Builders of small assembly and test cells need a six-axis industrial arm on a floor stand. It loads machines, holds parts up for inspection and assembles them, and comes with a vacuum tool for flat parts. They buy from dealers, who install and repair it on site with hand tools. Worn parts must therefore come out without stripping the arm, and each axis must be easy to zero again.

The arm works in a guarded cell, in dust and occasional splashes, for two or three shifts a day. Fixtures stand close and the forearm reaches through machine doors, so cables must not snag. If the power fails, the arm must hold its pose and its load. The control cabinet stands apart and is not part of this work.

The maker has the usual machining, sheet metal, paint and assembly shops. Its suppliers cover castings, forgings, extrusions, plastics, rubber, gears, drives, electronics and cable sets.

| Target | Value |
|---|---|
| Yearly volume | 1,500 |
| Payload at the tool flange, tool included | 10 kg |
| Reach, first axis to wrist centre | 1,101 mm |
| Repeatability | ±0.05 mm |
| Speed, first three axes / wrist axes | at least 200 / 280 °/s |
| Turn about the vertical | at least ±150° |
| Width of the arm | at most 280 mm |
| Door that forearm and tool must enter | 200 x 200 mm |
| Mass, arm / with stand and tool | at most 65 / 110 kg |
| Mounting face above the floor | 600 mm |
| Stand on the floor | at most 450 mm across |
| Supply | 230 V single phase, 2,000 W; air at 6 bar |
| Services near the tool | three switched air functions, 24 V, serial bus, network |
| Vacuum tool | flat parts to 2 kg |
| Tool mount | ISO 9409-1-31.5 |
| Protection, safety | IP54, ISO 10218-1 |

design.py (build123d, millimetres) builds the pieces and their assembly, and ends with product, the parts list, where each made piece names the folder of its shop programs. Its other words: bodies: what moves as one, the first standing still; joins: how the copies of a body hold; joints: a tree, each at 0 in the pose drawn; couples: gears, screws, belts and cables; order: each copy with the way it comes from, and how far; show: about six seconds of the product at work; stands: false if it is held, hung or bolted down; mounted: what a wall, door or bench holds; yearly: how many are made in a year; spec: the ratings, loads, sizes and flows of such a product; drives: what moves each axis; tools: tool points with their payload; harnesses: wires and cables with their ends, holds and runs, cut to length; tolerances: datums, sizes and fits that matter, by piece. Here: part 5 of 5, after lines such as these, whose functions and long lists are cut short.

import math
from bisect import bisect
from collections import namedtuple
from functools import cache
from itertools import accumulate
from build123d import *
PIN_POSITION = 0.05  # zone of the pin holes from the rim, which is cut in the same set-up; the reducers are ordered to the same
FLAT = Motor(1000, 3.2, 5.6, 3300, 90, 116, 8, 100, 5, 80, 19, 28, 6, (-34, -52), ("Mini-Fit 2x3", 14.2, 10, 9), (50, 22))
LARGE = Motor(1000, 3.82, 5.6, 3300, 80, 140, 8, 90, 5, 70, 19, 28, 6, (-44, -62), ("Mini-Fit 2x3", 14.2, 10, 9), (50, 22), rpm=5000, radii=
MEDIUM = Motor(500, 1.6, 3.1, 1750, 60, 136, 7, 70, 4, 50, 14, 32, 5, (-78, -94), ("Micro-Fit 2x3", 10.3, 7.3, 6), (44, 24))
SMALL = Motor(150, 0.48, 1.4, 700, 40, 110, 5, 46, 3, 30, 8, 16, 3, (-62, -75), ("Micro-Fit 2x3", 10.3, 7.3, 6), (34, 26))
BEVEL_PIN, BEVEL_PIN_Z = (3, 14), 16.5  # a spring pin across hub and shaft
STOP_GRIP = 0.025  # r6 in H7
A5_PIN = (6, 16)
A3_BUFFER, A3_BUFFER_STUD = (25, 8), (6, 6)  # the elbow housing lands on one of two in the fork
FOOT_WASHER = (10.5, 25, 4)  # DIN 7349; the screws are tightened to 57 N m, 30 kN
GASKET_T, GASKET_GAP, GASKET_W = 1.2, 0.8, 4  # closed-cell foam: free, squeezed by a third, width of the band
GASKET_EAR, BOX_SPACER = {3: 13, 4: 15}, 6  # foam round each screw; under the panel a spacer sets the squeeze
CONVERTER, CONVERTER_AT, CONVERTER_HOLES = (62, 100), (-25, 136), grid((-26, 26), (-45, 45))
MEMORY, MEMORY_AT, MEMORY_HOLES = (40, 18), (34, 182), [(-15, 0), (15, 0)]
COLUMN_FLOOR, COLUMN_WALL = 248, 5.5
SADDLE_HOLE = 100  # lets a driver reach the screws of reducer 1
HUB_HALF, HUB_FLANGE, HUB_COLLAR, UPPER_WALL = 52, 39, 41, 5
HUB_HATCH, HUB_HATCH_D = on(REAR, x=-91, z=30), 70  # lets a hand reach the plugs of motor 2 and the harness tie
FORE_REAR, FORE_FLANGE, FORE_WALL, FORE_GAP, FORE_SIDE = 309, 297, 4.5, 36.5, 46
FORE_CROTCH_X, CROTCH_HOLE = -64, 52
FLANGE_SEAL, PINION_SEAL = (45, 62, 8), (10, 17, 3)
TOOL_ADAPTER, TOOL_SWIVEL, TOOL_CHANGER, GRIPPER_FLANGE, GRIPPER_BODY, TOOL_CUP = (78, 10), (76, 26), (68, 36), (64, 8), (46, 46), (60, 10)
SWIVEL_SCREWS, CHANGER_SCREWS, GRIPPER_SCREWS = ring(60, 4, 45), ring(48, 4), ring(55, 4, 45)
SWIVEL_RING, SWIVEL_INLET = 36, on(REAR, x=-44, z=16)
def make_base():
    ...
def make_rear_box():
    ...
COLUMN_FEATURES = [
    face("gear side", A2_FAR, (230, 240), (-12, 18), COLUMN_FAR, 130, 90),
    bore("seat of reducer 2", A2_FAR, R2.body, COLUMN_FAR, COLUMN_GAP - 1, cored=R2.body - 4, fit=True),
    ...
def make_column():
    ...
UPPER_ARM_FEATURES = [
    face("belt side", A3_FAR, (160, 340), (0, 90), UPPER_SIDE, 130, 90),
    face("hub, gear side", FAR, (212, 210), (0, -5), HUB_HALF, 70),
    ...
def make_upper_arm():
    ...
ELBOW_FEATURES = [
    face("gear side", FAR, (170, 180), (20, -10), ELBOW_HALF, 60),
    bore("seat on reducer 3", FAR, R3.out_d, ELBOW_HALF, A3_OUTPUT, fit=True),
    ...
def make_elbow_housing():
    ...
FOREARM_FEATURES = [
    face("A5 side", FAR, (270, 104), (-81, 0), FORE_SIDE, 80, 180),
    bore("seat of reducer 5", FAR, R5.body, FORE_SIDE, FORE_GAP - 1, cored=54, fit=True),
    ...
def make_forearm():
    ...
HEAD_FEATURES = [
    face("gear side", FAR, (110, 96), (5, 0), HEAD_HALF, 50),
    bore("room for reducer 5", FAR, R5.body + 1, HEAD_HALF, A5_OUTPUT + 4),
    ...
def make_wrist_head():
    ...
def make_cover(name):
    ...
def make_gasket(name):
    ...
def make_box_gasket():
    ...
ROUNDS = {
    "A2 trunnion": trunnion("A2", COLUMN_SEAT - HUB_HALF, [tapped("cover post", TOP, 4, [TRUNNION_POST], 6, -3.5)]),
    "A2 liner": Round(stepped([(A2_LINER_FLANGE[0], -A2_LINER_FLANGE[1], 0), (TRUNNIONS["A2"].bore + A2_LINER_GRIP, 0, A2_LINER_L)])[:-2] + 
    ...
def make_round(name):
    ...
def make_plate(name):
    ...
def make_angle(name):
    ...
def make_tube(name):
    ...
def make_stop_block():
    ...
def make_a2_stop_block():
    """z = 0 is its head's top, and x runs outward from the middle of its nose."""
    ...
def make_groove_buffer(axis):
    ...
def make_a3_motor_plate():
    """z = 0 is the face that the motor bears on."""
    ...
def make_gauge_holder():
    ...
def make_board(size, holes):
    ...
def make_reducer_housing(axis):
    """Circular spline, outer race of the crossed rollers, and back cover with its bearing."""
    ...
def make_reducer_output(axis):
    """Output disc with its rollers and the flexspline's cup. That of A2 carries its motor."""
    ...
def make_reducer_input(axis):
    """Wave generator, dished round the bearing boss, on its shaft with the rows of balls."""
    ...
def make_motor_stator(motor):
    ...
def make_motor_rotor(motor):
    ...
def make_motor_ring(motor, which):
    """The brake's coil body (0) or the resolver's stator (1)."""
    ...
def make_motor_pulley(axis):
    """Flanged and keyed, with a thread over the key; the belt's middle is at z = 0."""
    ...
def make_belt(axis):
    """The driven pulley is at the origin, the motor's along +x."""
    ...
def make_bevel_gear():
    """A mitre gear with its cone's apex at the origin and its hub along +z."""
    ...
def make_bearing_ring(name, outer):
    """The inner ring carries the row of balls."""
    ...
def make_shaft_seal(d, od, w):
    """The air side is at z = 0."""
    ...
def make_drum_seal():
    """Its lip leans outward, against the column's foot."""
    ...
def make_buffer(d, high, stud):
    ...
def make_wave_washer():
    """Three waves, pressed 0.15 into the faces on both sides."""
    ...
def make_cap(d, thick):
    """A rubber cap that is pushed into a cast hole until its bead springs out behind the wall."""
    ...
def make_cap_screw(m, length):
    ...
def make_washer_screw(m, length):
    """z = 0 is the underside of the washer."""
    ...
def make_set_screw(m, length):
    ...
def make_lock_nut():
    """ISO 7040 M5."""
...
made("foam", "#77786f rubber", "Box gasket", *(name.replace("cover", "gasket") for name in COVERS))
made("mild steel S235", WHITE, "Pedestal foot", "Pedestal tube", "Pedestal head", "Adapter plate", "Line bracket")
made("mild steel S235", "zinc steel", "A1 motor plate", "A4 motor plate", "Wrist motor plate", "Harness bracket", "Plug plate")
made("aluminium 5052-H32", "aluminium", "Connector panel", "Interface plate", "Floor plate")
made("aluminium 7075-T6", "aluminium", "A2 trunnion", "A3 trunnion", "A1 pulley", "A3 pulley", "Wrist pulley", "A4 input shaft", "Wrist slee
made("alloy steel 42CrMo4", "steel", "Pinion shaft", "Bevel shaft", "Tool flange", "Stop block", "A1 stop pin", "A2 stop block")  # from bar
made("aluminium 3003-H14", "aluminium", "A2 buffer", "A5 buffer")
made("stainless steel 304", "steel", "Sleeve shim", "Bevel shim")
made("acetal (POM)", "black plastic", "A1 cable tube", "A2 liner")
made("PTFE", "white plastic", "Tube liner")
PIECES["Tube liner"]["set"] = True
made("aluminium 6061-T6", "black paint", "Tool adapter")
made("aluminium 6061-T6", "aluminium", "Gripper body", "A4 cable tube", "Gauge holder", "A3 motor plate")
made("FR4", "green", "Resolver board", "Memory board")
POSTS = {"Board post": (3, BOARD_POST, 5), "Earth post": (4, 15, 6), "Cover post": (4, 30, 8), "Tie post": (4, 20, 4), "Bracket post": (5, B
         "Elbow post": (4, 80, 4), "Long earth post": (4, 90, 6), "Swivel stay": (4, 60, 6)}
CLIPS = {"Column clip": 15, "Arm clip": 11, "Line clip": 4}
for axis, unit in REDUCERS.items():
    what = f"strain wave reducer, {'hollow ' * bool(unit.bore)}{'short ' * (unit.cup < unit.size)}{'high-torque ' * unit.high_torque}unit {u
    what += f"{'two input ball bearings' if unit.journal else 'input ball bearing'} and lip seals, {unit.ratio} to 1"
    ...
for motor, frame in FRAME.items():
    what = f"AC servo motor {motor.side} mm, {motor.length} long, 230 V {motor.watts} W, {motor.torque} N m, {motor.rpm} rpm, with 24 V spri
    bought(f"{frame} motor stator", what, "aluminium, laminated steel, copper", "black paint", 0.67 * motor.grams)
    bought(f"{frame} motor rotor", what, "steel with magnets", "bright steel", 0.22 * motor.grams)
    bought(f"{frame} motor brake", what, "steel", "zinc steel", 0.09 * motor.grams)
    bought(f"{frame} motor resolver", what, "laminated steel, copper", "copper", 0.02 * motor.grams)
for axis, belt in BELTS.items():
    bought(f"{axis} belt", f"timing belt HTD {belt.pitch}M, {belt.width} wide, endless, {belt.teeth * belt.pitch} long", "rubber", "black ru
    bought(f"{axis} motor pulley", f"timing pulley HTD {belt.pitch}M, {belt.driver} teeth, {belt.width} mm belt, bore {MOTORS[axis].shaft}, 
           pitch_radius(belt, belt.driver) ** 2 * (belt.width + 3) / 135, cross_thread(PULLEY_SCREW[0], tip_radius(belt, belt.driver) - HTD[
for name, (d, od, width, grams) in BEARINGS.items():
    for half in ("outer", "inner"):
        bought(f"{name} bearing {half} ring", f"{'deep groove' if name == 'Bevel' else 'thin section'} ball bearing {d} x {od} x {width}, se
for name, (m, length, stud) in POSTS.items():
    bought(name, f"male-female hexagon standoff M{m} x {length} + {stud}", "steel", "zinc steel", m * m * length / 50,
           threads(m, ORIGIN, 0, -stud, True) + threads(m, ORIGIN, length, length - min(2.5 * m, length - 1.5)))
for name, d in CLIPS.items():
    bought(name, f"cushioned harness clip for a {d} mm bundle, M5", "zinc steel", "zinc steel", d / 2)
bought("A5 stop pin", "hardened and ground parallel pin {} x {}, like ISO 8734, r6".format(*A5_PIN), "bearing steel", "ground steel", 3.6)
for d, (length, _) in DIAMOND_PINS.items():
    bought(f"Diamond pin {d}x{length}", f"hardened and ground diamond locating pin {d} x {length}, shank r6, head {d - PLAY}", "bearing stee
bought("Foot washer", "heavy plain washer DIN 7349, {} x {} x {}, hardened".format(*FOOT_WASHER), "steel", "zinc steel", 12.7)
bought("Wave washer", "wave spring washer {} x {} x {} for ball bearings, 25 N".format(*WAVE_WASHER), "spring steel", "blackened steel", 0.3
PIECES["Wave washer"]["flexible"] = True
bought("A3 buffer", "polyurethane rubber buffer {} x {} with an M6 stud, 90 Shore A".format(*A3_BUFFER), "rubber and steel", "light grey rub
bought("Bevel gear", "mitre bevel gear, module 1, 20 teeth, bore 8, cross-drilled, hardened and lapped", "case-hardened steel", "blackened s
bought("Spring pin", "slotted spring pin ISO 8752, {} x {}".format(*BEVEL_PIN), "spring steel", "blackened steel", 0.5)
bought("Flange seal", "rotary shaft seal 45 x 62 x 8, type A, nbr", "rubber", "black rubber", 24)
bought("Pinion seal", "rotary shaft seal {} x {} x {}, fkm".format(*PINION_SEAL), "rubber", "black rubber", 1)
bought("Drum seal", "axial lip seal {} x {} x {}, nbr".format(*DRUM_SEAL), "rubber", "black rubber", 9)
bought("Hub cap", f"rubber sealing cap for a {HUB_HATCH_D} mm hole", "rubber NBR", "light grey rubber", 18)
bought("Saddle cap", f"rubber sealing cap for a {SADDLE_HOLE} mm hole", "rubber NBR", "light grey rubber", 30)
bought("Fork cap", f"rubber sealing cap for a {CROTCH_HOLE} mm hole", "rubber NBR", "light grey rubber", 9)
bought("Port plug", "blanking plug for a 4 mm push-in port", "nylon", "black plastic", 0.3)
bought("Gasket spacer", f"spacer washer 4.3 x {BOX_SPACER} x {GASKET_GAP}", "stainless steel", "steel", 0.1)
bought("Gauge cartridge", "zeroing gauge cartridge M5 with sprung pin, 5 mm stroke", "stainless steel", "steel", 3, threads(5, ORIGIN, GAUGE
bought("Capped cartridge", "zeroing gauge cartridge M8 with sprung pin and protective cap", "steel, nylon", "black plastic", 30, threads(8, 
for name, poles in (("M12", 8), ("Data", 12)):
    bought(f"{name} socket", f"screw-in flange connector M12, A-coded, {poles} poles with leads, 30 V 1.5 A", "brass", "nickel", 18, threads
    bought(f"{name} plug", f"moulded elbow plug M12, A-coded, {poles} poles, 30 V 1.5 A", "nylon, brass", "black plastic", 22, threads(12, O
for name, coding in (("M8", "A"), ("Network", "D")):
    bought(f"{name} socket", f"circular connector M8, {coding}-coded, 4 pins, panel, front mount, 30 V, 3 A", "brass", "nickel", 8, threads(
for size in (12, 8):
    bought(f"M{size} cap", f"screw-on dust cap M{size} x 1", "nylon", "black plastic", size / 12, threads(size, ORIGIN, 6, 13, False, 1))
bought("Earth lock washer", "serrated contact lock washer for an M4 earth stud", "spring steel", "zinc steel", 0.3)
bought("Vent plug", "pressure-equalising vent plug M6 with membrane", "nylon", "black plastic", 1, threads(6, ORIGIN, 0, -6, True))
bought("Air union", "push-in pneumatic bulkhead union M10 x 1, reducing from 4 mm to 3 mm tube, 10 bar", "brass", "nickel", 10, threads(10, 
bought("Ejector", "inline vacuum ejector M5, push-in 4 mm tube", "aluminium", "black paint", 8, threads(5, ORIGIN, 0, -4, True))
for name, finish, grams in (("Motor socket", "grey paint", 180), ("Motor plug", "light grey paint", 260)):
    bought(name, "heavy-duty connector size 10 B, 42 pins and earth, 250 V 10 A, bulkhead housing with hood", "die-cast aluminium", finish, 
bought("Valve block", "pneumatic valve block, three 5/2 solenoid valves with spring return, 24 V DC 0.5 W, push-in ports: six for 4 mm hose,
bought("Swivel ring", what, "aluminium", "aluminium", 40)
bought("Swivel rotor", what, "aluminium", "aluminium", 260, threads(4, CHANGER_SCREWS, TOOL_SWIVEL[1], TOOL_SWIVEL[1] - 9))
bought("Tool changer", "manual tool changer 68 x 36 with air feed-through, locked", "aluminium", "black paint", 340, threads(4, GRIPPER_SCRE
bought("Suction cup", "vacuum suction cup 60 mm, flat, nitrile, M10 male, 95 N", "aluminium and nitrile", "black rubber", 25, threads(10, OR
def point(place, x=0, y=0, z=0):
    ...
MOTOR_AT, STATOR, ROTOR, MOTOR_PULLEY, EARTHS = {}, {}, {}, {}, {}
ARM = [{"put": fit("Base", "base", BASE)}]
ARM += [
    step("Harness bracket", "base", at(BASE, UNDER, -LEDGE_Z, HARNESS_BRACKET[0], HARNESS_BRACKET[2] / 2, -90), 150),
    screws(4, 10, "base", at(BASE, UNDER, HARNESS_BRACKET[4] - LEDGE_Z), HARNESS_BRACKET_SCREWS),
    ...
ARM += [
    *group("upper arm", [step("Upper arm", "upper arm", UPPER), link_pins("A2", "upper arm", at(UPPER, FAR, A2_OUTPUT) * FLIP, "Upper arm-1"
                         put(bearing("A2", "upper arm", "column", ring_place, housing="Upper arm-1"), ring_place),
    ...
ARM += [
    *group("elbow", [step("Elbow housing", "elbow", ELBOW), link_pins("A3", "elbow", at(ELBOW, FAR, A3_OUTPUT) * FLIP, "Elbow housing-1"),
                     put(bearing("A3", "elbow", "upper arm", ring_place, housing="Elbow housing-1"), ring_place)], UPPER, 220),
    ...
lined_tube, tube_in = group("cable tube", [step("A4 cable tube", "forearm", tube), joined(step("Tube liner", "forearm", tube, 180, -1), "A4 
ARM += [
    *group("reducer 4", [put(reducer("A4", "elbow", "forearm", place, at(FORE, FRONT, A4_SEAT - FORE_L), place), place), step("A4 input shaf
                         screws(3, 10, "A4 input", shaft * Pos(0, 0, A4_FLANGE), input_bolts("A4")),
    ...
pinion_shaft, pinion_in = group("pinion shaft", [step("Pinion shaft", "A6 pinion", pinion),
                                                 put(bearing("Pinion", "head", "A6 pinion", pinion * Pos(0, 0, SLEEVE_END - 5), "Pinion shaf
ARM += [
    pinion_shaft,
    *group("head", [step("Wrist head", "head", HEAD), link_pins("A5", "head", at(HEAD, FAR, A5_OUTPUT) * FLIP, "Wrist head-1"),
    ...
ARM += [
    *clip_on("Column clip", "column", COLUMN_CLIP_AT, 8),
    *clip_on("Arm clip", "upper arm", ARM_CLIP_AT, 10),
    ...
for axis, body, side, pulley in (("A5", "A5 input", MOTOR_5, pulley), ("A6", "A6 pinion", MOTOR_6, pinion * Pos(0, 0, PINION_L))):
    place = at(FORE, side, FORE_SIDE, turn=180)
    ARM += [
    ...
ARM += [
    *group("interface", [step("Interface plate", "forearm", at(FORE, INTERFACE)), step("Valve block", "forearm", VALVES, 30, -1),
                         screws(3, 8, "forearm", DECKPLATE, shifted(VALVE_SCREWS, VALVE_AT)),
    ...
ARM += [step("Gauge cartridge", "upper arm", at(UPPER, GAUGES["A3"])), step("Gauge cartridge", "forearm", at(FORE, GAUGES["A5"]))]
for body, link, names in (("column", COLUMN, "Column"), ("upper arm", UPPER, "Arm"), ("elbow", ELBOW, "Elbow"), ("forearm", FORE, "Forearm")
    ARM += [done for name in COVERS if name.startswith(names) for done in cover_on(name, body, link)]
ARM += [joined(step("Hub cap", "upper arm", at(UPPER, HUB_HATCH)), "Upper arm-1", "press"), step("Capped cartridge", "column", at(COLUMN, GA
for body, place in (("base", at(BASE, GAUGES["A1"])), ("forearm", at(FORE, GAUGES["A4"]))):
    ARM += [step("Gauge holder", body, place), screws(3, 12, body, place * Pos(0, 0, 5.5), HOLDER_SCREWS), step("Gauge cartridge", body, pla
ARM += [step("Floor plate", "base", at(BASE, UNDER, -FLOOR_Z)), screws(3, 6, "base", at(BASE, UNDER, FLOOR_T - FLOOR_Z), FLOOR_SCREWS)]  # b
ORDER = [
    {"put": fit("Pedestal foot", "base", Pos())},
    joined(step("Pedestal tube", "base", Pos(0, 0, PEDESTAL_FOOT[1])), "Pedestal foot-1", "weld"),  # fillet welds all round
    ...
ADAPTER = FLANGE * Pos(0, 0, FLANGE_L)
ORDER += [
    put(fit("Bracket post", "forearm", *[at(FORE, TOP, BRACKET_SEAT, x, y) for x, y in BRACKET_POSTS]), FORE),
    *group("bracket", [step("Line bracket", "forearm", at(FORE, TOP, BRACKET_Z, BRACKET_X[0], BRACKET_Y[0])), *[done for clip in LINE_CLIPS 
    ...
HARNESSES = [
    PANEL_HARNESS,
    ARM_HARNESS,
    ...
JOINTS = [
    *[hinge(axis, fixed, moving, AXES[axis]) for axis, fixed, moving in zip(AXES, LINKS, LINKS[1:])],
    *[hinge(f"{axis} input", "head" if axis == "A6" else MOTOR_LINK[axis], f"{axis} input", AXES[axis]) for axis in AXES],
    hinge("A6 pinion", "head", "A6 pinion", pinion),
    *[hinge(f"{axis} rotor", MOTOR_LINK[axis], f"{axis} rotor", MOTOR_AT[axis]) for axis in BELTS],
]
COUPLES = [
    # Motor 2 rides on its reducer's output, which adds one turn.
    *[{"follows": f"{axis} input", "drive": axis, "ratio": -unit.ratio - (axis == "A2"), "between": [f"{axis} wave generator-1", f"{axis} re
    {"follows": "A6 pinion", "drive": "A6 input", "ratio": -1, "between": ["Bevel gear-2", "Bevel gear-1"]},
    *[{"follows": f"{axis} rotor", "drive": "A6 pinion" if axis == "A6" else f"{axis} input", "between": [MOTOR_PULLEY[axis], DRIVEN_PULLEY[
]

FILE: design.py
# Rated and peak N m at the joint (the lower of motor x ratio x 0.7 and the reducer's own limit), degrees a second.
# The gear sets are rated 206, 345, 137, 34, 28 and 15 N m.
RATINGS = {"A1": (206, 519, 300), "A2": (270, 617, 225), "A3": (134, 353, 225), "A4": (26, 74, 381), "A5": (28, 57, 311), "A6": (15, 29, 492)}
DRIVES = [{"joint": axis, "by": [STATOR[axis], ROTOR[axis]], "rated": rated, "peak": peak, "speed": speed, "brake": True, **({"with": "A5"} if axis == "A6" else {})}
          for axis, (rated, peak, speed) in RATINGS.items()]


def pin_tolerances(features):
    """A link's pin holes, from the floor and the wall of its seat on the reducer."""
    seat, pins = (next(f for f in features if f.name.startswith(name)) for name in ("seat on reducer", "dowels"))
    side, r = seat.side.location, seat.size / 2
    return {"datums": [point(side, r - 1, 0, seat.floor), point(side, r, 0, seat.floor + 1.5)],
            "features": [{"at": point(side, u, v, pins.top - 2), "size": "H7", "position": PIN_POSITION} for u, v in pins.points]}


LINK_FEATURES = {"Column": COLUMN_FEATURES, "Upper arm": UPPER_ARM_FEATURES, "Elbow housing": ELBOW_FEATURES, "Forearm": FOREARM_FEATURES, "Wrist head": HEAD_FEATURES,
                 "Tool flange": ROUNDS["Tool flange"].features}


def copies(name, piece):
    return [place * piece for place in PLACES[name]]


if __name__ == "__main__":
    assembly = Compound(children=[
        *copies("Base", make_base()),  # Base
        *copies("Harness bracket", make_angle("Harness bracket")),  # Harness bracket
        *copies("Screw M4x8", make_cap_screw(4, 8)),  # Screw M4x8
        *copies("Earth lock washer", make_washer(4.3, 9, 0.8)),  # Earth lock washer
        *copies("Screw M4x6", make_cap_screw(4, 6)),  # Screw M4x6
        *copies("A1 reducer housing", make_reducer_housing("A1")),  # A1 reducer housing
        *copies("A1 reducer output", make_reducer_output("A1")),  # A1 reducer output
        *copies("A1 wave generator", make_reducer_input("A1")),  # A1 wave generator
        *copies("Diamond pin 6x12", make_diamond_pin(6)),  # Diamond pin 6x12
        *copies("A1 pulley", make_round("A1 pulley")),  # A1 pulley
        *copies("Screw M4x16", make_cap_screw(4, 16)),  # Screw M4x16
        *copies("Flat motor stator", make_motor_stator(FLAT)),  # Flat motor stator
        *copies("Flat motor brake", make_motor_ring(FLAT, 0)),  # Flat motor brake
        *copies("Flat motor resolver", make_motor_ring(FLAT, 1)),  # Flat motor resolver
        *copies("Flat motor rotor", make_motor_rotor(FLAT)),  # Flat motor rotor
        *copies("Large motor stator", make_motor_stator(LARGE)),  # Large motor stator
        *copies("Large motor brake", make_motor_ring(LARGE, 0)),  # Large motor brake
        *copies("Large motor resolver", make_motor_ring(LARGE, 1)),  # Large motor resolver
        *copies("Large motor rotor", make_motor_rotor(LARGE)),  # Large motor rotor
        *copies("A1 motor plate", make_plate("A1 motor plate")),  # A1 motor plate
        *copies("Screw M5x14", make_cap_screw(5, 14)),  # Screw M5x14
        *copies("A1 motor pulley", make_motor_pulley("A1")),  # A1 motor pulley
        *copies("Set screw M4x6", make_set_screw(4, 6)),  # Set screw M4x6
        *copies("Tie post", make_post(*POSTS["Tie post"])),  # Tie post
        *copies("A1 belt", make_belt("A1")),  # A1 belt
        *copies("Screw M6x16", make_cap_screw(6, 16)),  # Screw M6x16
        *copies("Stop block", make_stop_block()),  # Stop block
        *copies("Screw M6x20", make_cap_screw(6, 20)),  # Screw M6x20
        *copies("Screw M6x25", make_cap_screw(6, 25)),  # Screw M6x25
        *copies("Drum seal", make_drum_seal()),  # Drum seal
        *copies("Column", make_column()),  # Column
        *copies("A1 stop pin", make_round("A1 stop pin")),  # A1 stop pin
        *copies("Washer screw M6x25", make_washer_screw(6, 25)),  # Washer screw M6x25
        *copies("A1 cable tube", make_round("A1 cable tube")),  # A1 cable tube
        *copies("Screw M3x10", make_cap_screw(3, 10)),  # Screw M3x10
        *copies("Saddle cap", make_cap(SADDLE_HOLE, COLUMN_WALL)),  # Saddle cap
        *copies("Upper arm", make_upper_arm()),  # Upper arm
        *copies("Hub post", make_post(*POSTS["Hub post"])),  # Hub post
        *copies("A2 bearing outer ring", make_bearing_ring("A2", True)),  # A2 bearing outer ring
        *copies("A2 bearing inner ring", make_bearing_ring("A2", False)),  # A2 bearing inner ring
        *copies("A2 buffer", make_groove_buffer("A2")),  # A2 buffer
        *copies("A2 stop block", make_a2_stop_block()),  # A2 stop block
        *copies("A3 buffer", make_buffer(*A3_BUFFER, A3_BUFFER_STUD)),  # A3 buffer
        *copies("A2 reducer housing", make_reducer_housing("A2")),  # A2 reducer housing
        *copies("A2 reducer output", make_reducer_output("A2")),  # A2 reducer output
        *copies("A2 wave generator", make_reducer_input("A2")),  # A2 wave generator
        *copies("Washer screw M6x20", make_washer_screw(6, 20)),  # Washer screw M6x20
        *copies("Screw M5x16", make_cap_screw(5, 16)),  # Screw M5x16
        *copies("A2 trunnion", make_round("A2 trunnion")),  # A2 trunnion
        *copies("A2 liner", make_round("A2 liner")),  # A2 liner
        *copies("Screw M4x14", make_cap_screw(4, 14)),  # Screw M4x14
        *copies("Cover post", make_post(*POSTS["Cover post"])),  # Cover post
        *copies("Elbow housing", make_elbow_housing()),  # Elbow housing
        *copies("A3 bearing outer ring", make_bearing_ring("A3", True)),  # A3 bearing outer ring
        *copies("A3 bearing inner ring", make_bearing_ring("A3", False)),  # A3 bearing inner ring
        *copies("A3 reducer housing", make_reducer_housing("A3")),  # A3 reducer housing
        *copies("A3 reducer output", make_reducer_output("A3")),  # A3 reducer output
        *copies("A3 wave generator", make_reducer_input("A3")),  # A3 wave generator
        *copies("Screw M5x20", make_cap_screw(5, 20)),  # Screw M5x20
        *copies("Washer screw M8x20", make_washer_screw(8, 20)),  # Washer screw M8x20
        *copies("A3 trunnion", make_round("A3 trunnion")),  # A3 trunnion
        *copies("Screw M4x12", make_cap_screw(4, 12)),  # Screw M4x12
        *copies("A3 pulley", make_round("A3 pulley")),  # A3 pulley
        *copies("Medium motor stator", make_motor_stator(MEDIUM)),  # Medium motor stator
        *copies("Medium motor brake", make_motor_ring(MEDIUM, 0)),  # Medium motor brake
        *copies("Medium motor resolver", make_motor_ring(MEDIUM, 1)),  # Medium motor resolver
        *copies("Medium motor rotor", make_motor_rotor(MEDIUM)),  # Medium motor rotor
        *copies("A3 motor plate", make_a3_motor_plate()),  # A3 motor plate
        *copies("Washer M5", make_washer(5.3, 10, 1)),  # Washer M5
        *copies("Screw M5x35", make_cap_screw(5, 35)),  # Screw M5x35
        *copies("A3 motor pulley", make_motor_pulley("A3")),  # A3 motor pulley
        *copies("A3 belt", make_belt("A3")),  # A3 belt
        *copies("A4 cable tube", make_round("A4 cable tube")),  # A4 cable tube
        *copies("Tube liner", make_tube_liner()),  # Tube liner
        *copies("A4 reducer housing", make_reducer_housing("A4")),  # A4 reducer housing
        *copies("A4 reducer output", make_reducer_output("A4")),  # A4 reducer output
        *copies("A4 wave generator", make_reducer_input("A4")),  # A4 wave generator
        *copies("Diamond pin 4x10", make_diamond_pin(4)),  # Diamond pin 4x10
        *copies("Dowel 4x10", make_dowel(4, 10)),  # Dowel 4x10
        *copies("A4 input shaft", make_round("A4 input shaft")),  # A4 input shaft
        *copies("A4 bearing outer ring", make_bearing_ring("A4", True)),  # A4 bearing outer ring
        *copies("A4 bearing inner ring", make_bearing_ring("A4", False)),  # A4 bearing inner ring
        *copies("Tube bearing outer ring", make_bearing_ring("Tube", True)),  # Tube bearing outer ring
        *copies("Tube bearing inner ring", make_bearing_ring("Tube", False)),  # Tube bearing inner ring
        *copies("Screw M3x20", make_cap_screw(3, 20)),  # Screw M3x20
        *copies("Screw M3x30", make_cap_screw(3, 30)),  # Screw M3x30
        *copies("Small motor stator", make_motor_stator(SMALL)),  # Small motor stator
        *copies("Small motor brake", make_motor_ring(SMALL, 0)),  # Small motor brake

        *copies("Small motor resolver", make_motor_ring(SMALL, 1)),  # Small motor resolver
        *copies("Small motor rotor", make_motor_rotor(SMALL)),  # Small motor rotor
        *copies("A4 motor plate", make_plate("A4 motor plate")),  # A4 motor plate
        *copies("Screw M3x8", make_cap_screw(3, 8)),  # Screw M3x8
        *copies("A4 motor pulley", make_motor_pulley("A4")),  # A4 motor pulley
        *copies("Elbow post", make_post(*POSTS["Elbow post"])),  # Elbow post
        *copies("A4 belt", make_belt("A4")),  # A4 belt
        *copies("Forearm", make_forearm()),  # Forearm
        *copies("Washer screw M4x14", make_washer_screw(4, 14)),  # Washer screw M4x14
        *copies("Fork cap", make_cap(CROTCH_HOLE, FORE_WALL)),  # Fork cap
        *copies("Wrist head", make_wrist_head()),  # Wrist head
        *copies("A5 buffer", make_groove_buffer("A5")),  # A5 buffer
        *copies("A5 stop pin", make_dowel(A5_PIN[0] + STOP_GRIP, A5_PIN[1])),  # A5 stop pin
        *copies("A5 reducer housing", make_reducer_housing("A5")),  # A5 reducer housing
        *copies("A5 reducer output", make_reducer_output("A5")),  # A5 reducer output
        *copies("A5 wave generator", make_reducer_input("A5")),  # A5 wave generator
        *copies("Screw M3x12", make_cap_screw(3, 12)),  # Screw M3x12
        *copies("A6 reducer housing", make_reducer_housing("A6")),  # A6 reducer housing
        *copies("A6 reducer output", make_reducer_output("A6")),  # A6 reducer output
        *copies("A6 wave generator", make_reducer_input("A6")),  # A6 wave generator
        *copies("Bevel shaft", make_round("Bevel shaft")),  # Bevel shaft
        *copies("Bevel shim", make_plate("Bevel shim")),  # Bevel shim
        *copies("Bevel bearing outer ring", make_bearing_ring("Bevel", True)),  # Bevel bearing outer ring
        *copies("Bevel bearing inner ring", make_bearing_ring("Bevel", False)),  # Bevel bearing inner ring
        *copies("Bevel gear", make_bevel_gear()),  # Bevel gear
        *copies("Spring pin", make_spring_pin(*BEVEL_PIN)),  # Spring pin
        *copies("Tool flange", make_round("Tool flange")),  # Tool flange
        *copies("Flange seal", make_shaft_seal(*FLANGE_SEAL)),  # Flange seal
        *copies("Wrist sleeve", make_round("Wrist sleeve")),  # Wrist sleeve
        *copies("Sleeve shim", make_plate("Sleeve shim")),  # Sleeve shim
        *copies("Wave washer", make_wave_washer()),  # Wave washer
        *copies("A5 bearing outer ring", make_bearing_ring("A5", True)),  # A5 bearing outer ring
        *copies("A5 bearing inner ring", make_bearing_ring("A5", False)),  # A5 bearing inner ring
        *copies("Pinion seal", make_shaft_seal(*PINION_SEAL)),  # Pinion seal
        *copies("Pinion bearing outer ring", make_bearing_ring("Pinion", True)),  # Pinion bearing outer ring
        *copies("Pinion bearing inner ring", make_bearing_ring("Pinion", False)),  # Pinion bearing inner ring
        *copies("Pinion shaft", make_round("Pinion shaft")),  # Pinion shaft
        *copies("Set screw M6x6", make_set_screw(6, 6)),  # Set screw M6x6
        *copies("Column clip", make_clip(CLIPS["Column clip"])),  # Column clip
        *copies("Screw M5x8", make_cap_screw(5, 8)),  # Screw M5x8
        *copies("Arm clip", make_clip(CLIPS["Arm clip"])),  # Arm clip
        *copies("Screw M5x10", make_cap_screw(5, 10)),  # Screw M5x10
        *copies("Plug plate", make_plate("Plug plate")),  # Plug plate
        *copies("Earth post", make_post(*POSTS["Earth post"])),  # Earth post
        *copies("Long earth post", make_post(*POSTS["Long earth post"])),  # Long earth post
        *copies("Rear box", make_rear_box()),  # Rear box
        *copies("Vent plug", make_vent_plug()),  # Vent plug
        *copies("Wrist pulley", make_round("Wrist pulley")),  # Wrist pulley
        *copies("Wrist motor plate", make_plate("Wrist motor plate")),  # Wrist motor plate
        *copies("A5 motor pulley", make_motor_pulley("A5")),  # A5 motor pulley
        *copies("A5 belt", make_belt("A5")),  # A5 belt
        *copies("Screw M4x10", make_cap_screw(4, 10)),  # Screw M4x10
        *copies("A6 belt", make_belt("A6")),  # A6 belt
        *copies("A6 motor pulley", make_motor_pulley("A6")),  # A6 motor pulley
        *copies("Interface plate", make_plate("Interface plate")),  # Interface plate
        *copies("Valve block", make_valve_block()),  # Valve block
        *copies("M12 socket", make_round_socket(12, 16, 18)),  # M12 socket
        *copies("Network socket", make_round_socket(8, 10, 13)),  # Network socket
        *copies("Connector panel", make_plate("Connector panel")),  # Connector panel
        *copies("Motor socket", make_motor_socket()),  # Motor socket
        *copies("Data socket", make_round_socket(12, 16, 18)),  # Data socket
        *copies("M8 socket", make_round_socket(8, 10, 13)),  # M8 socket
        *copies("Air union", make_push_in(10, 13, 12, 14)),  # Air union
        *copies("Box gasket", make_box_gasket()),  # Box gasket
        *copies("Gasket spacer", make_washer(4.3, BOX_SPACER, GASKET_GAP)),  # Gasket spacer
        *copies("Board post", make_post(*POSTS["Board post"])),  # Board post
        *copies("Resolver board", make_board(CONVERTER, CONVERTER_HOLES)),  # Resolver board
        *copies("Screw M3x6", make_cap_screw(3, 6)),  # Screw M3x6
        *copies("Memory board", make_board(MEMORY, MEMORY_HOLES)),  # Memory board
        *copies("Gauge cartridge", make_gauge_cartridge()),  # Gauge cartridge
        *copies("Column harness gasket", make_gasket("Column harness cover")),  # Column harness gasket
        *copies("Column harness cover", make_cover("Column harness cover")),  # Column harness cover
        *copies("Column gear gasket", make_gasket("Column gear cover")),  # Column gear gasket
        *copies("Column gear cover", make_cover("Column gear cover")),  # Column gear cover
        *copies("Arm harness gasket", make_gasket("Arm harness cover")),  # Arm harness gasket
        *copies("Arm harness cover", make_cover("Arm harness cover")),  # Arm harness cover
        *copies("Arm belt gasket", make_gasket("Arm belt cover")),  # Arm belt gasket
        *copies("Arm belt cover", make_cover("Arm belt cover")),  # Arm belt cover
        *copies("Elbow gasket", make_gasket("Elbow cover")),  # Elbow gasket
        *copies("Elbow cover", make_cover("Elbow cover")),  # Elbow cover
        *copies("Forearm A6 gasket", make_gasket("Forearm A6 cover")),  # Forearm A6 gasket
        *copies("Forearm A6 cover", make_cover("Forearm A6 cover")),  # Forearm A6 cover
        *copies("Forearm A5 gasket", make_gasket("Forearm A5 cover")),  # Forearm A5 gasket
        *copies("Forearm A5 cover", make_cover("Forearm A5 cover")),  # Forearm A5 cover
        *copies("Hub cap", make_cap(HUB_HATCH_D, UPPER_WALL + 1.5)),  # Hub cap
        *copies("Capped cartridge", make_capped_cartridge()),  # Capped cartridge
        *copies("Gauge holder", make_gauge_holder()),  # Gauge holder
        *copies("Floor plate", make_plate("Floor plate")),  # Floor plate
        *copies("Pedestal foot", make_plate("Pedestal foot")),  # Pedestal foot
        *copies("Pedestal tube", make_tube("Pedestal tube")),  # Pedestal tube
        *copies("Pedestal head", make_plate("Pedestal head")),  # Pedestal head
        *copies("Adapter plate", make_plate("Adapter plate")),  # Adapter plate
        *copies("Screw M8x16", make_cap_screw(8, 16)),  # Screw M8x16
        *copies("Dowel 8x16", make_dowel(8, 16)),  # Dowel 8x16
        *copies("Diamond pin 8x16", make_diamond_pin(8)),  # Diamond pin 8x16
        *copies("Foot washer", make_washer(*FOOT_WASHER)),  # Foot washer
        *copies("Screw M10x40", make_cap_screw(10, 40)),  # Screw M10x40
        *copies("Bracket post", make_post(*POSTS["Bracket post"])),  # Bracket post
        *copies("Line bracket", make_angle("Line bracket")),  # Line bracket
        *copies("Line clip", make_clip(CLIPS["Line clip"])),  # Line clip
        *copies("Lock nut", make_lock_nut()),  # Lock nut
        *copies("Dowel 5x12", make_dowel(5, 12)),  # Dowel 5x12
        *copies("Tool adapter", make_round("Tool adapter")),  # Tool adapter
        *copies("Swivel stay", make_post(*POSTS["Swivel stay"])),  # Swivel stay
        *copies("Swivel rotor", make_tool_unit((2 * SWIVEL_RING, TOOL_SWIVEL[1]), SWIVEL_SCREWS, CHANGER_SCREWS)),  # Swivel rotor
        *copies("Swivel ring", make_swivel_ring()),  # Swivel ring
        *copies("Screw M4x20", make_cap_screw(4, 20)),  # Screw M4x20
        *copies("Tool changer", make_tool_unit(TOOL_CHANGER, CHANGER_SCREWS, GRIPPER_SCREWS)),  # Tool changer
        *copies("Gripper body", make_round("Gripper body")),  # Gripper body
        *copies("Suction cup", make_suction_cup()),  # Suction cup
        *copies("Ejector", make_push_in(5, 9, 4, 24)),  # Ejector
        *copies("Port plug", make_port_plug()),  # Port plug
        *copies("M12 cap", make_socket_cap(12)),  # M12 cap
        *copies("M8 cap", make_socket_cap(8)),  # M8 cap
        *copies("Data plug", make_round_plug()),  # Data plug
        *copies("M12 plug", make_round_plug()),  # M12 plug
        *copies("Motor plug", make_motor_plug()),  # Motor plug
    ])

product = {
    "name": "Six-axis industrial arm, 10 kg, 1,101 mm reach",
    "yearly": 1500,
    "pieces": PIECES,
    "bodies": BODIES,
    "joins": JOINS,
    "joints": JOINTS,
    "couples": COUPLES,
    "drives": DRIVES,
    "tools": [{"on": "Tool flange-1", "at": point(ADAPTER), "payload_kg": 10}],
    "harnesses": HARNESSES,
    "order": ORDER,
    "tolerances": {name: pin_tolerances(features) for name, features in LINK_FEATURES.items()},
    "show": [
        {"move": {"A1": -45, "A2": 48, "A3": -18, "A5": -30, "A6": -45}, "seconds": 1.3},
        {"move": {"A2": 62, "A3": -20, "A5": -42}, "seconds": 0.6},
        {"move": {"A1": 10, "A2": 15, "A3": -42, "A4": 90, "A5": 0, "A6": 170}, "seconds": 1.4},
        {"move": {"A4": -95, "A6": -190}, "seconds": 1.3},
        {"move": {"A1": 70, "A2": 55, "A3": -25, "A4": 0, "A5": -30, "A6": 70}, "seconds": 1.3},
        {"move": {"A1": 0, "A2": 0, "A3": 0, "A5": 0, "A6": 0}, "seconds": 1.1},
    ],
    "stands": False,
    "mounted": ["Pedestal foot-1"],  # by eight M10 floor anchors, inside the cell's guarding
    # The arm's 55 kg, and an estimated 37 kg of pedestal and 1.5 kg of tool, bracket and plugs.
    "spec": {"grams": 93500, "volts": 230, "watts": 2000, "ip": 54, "mates": [["Tool flange-1", "PCD 31.5"]]},
}
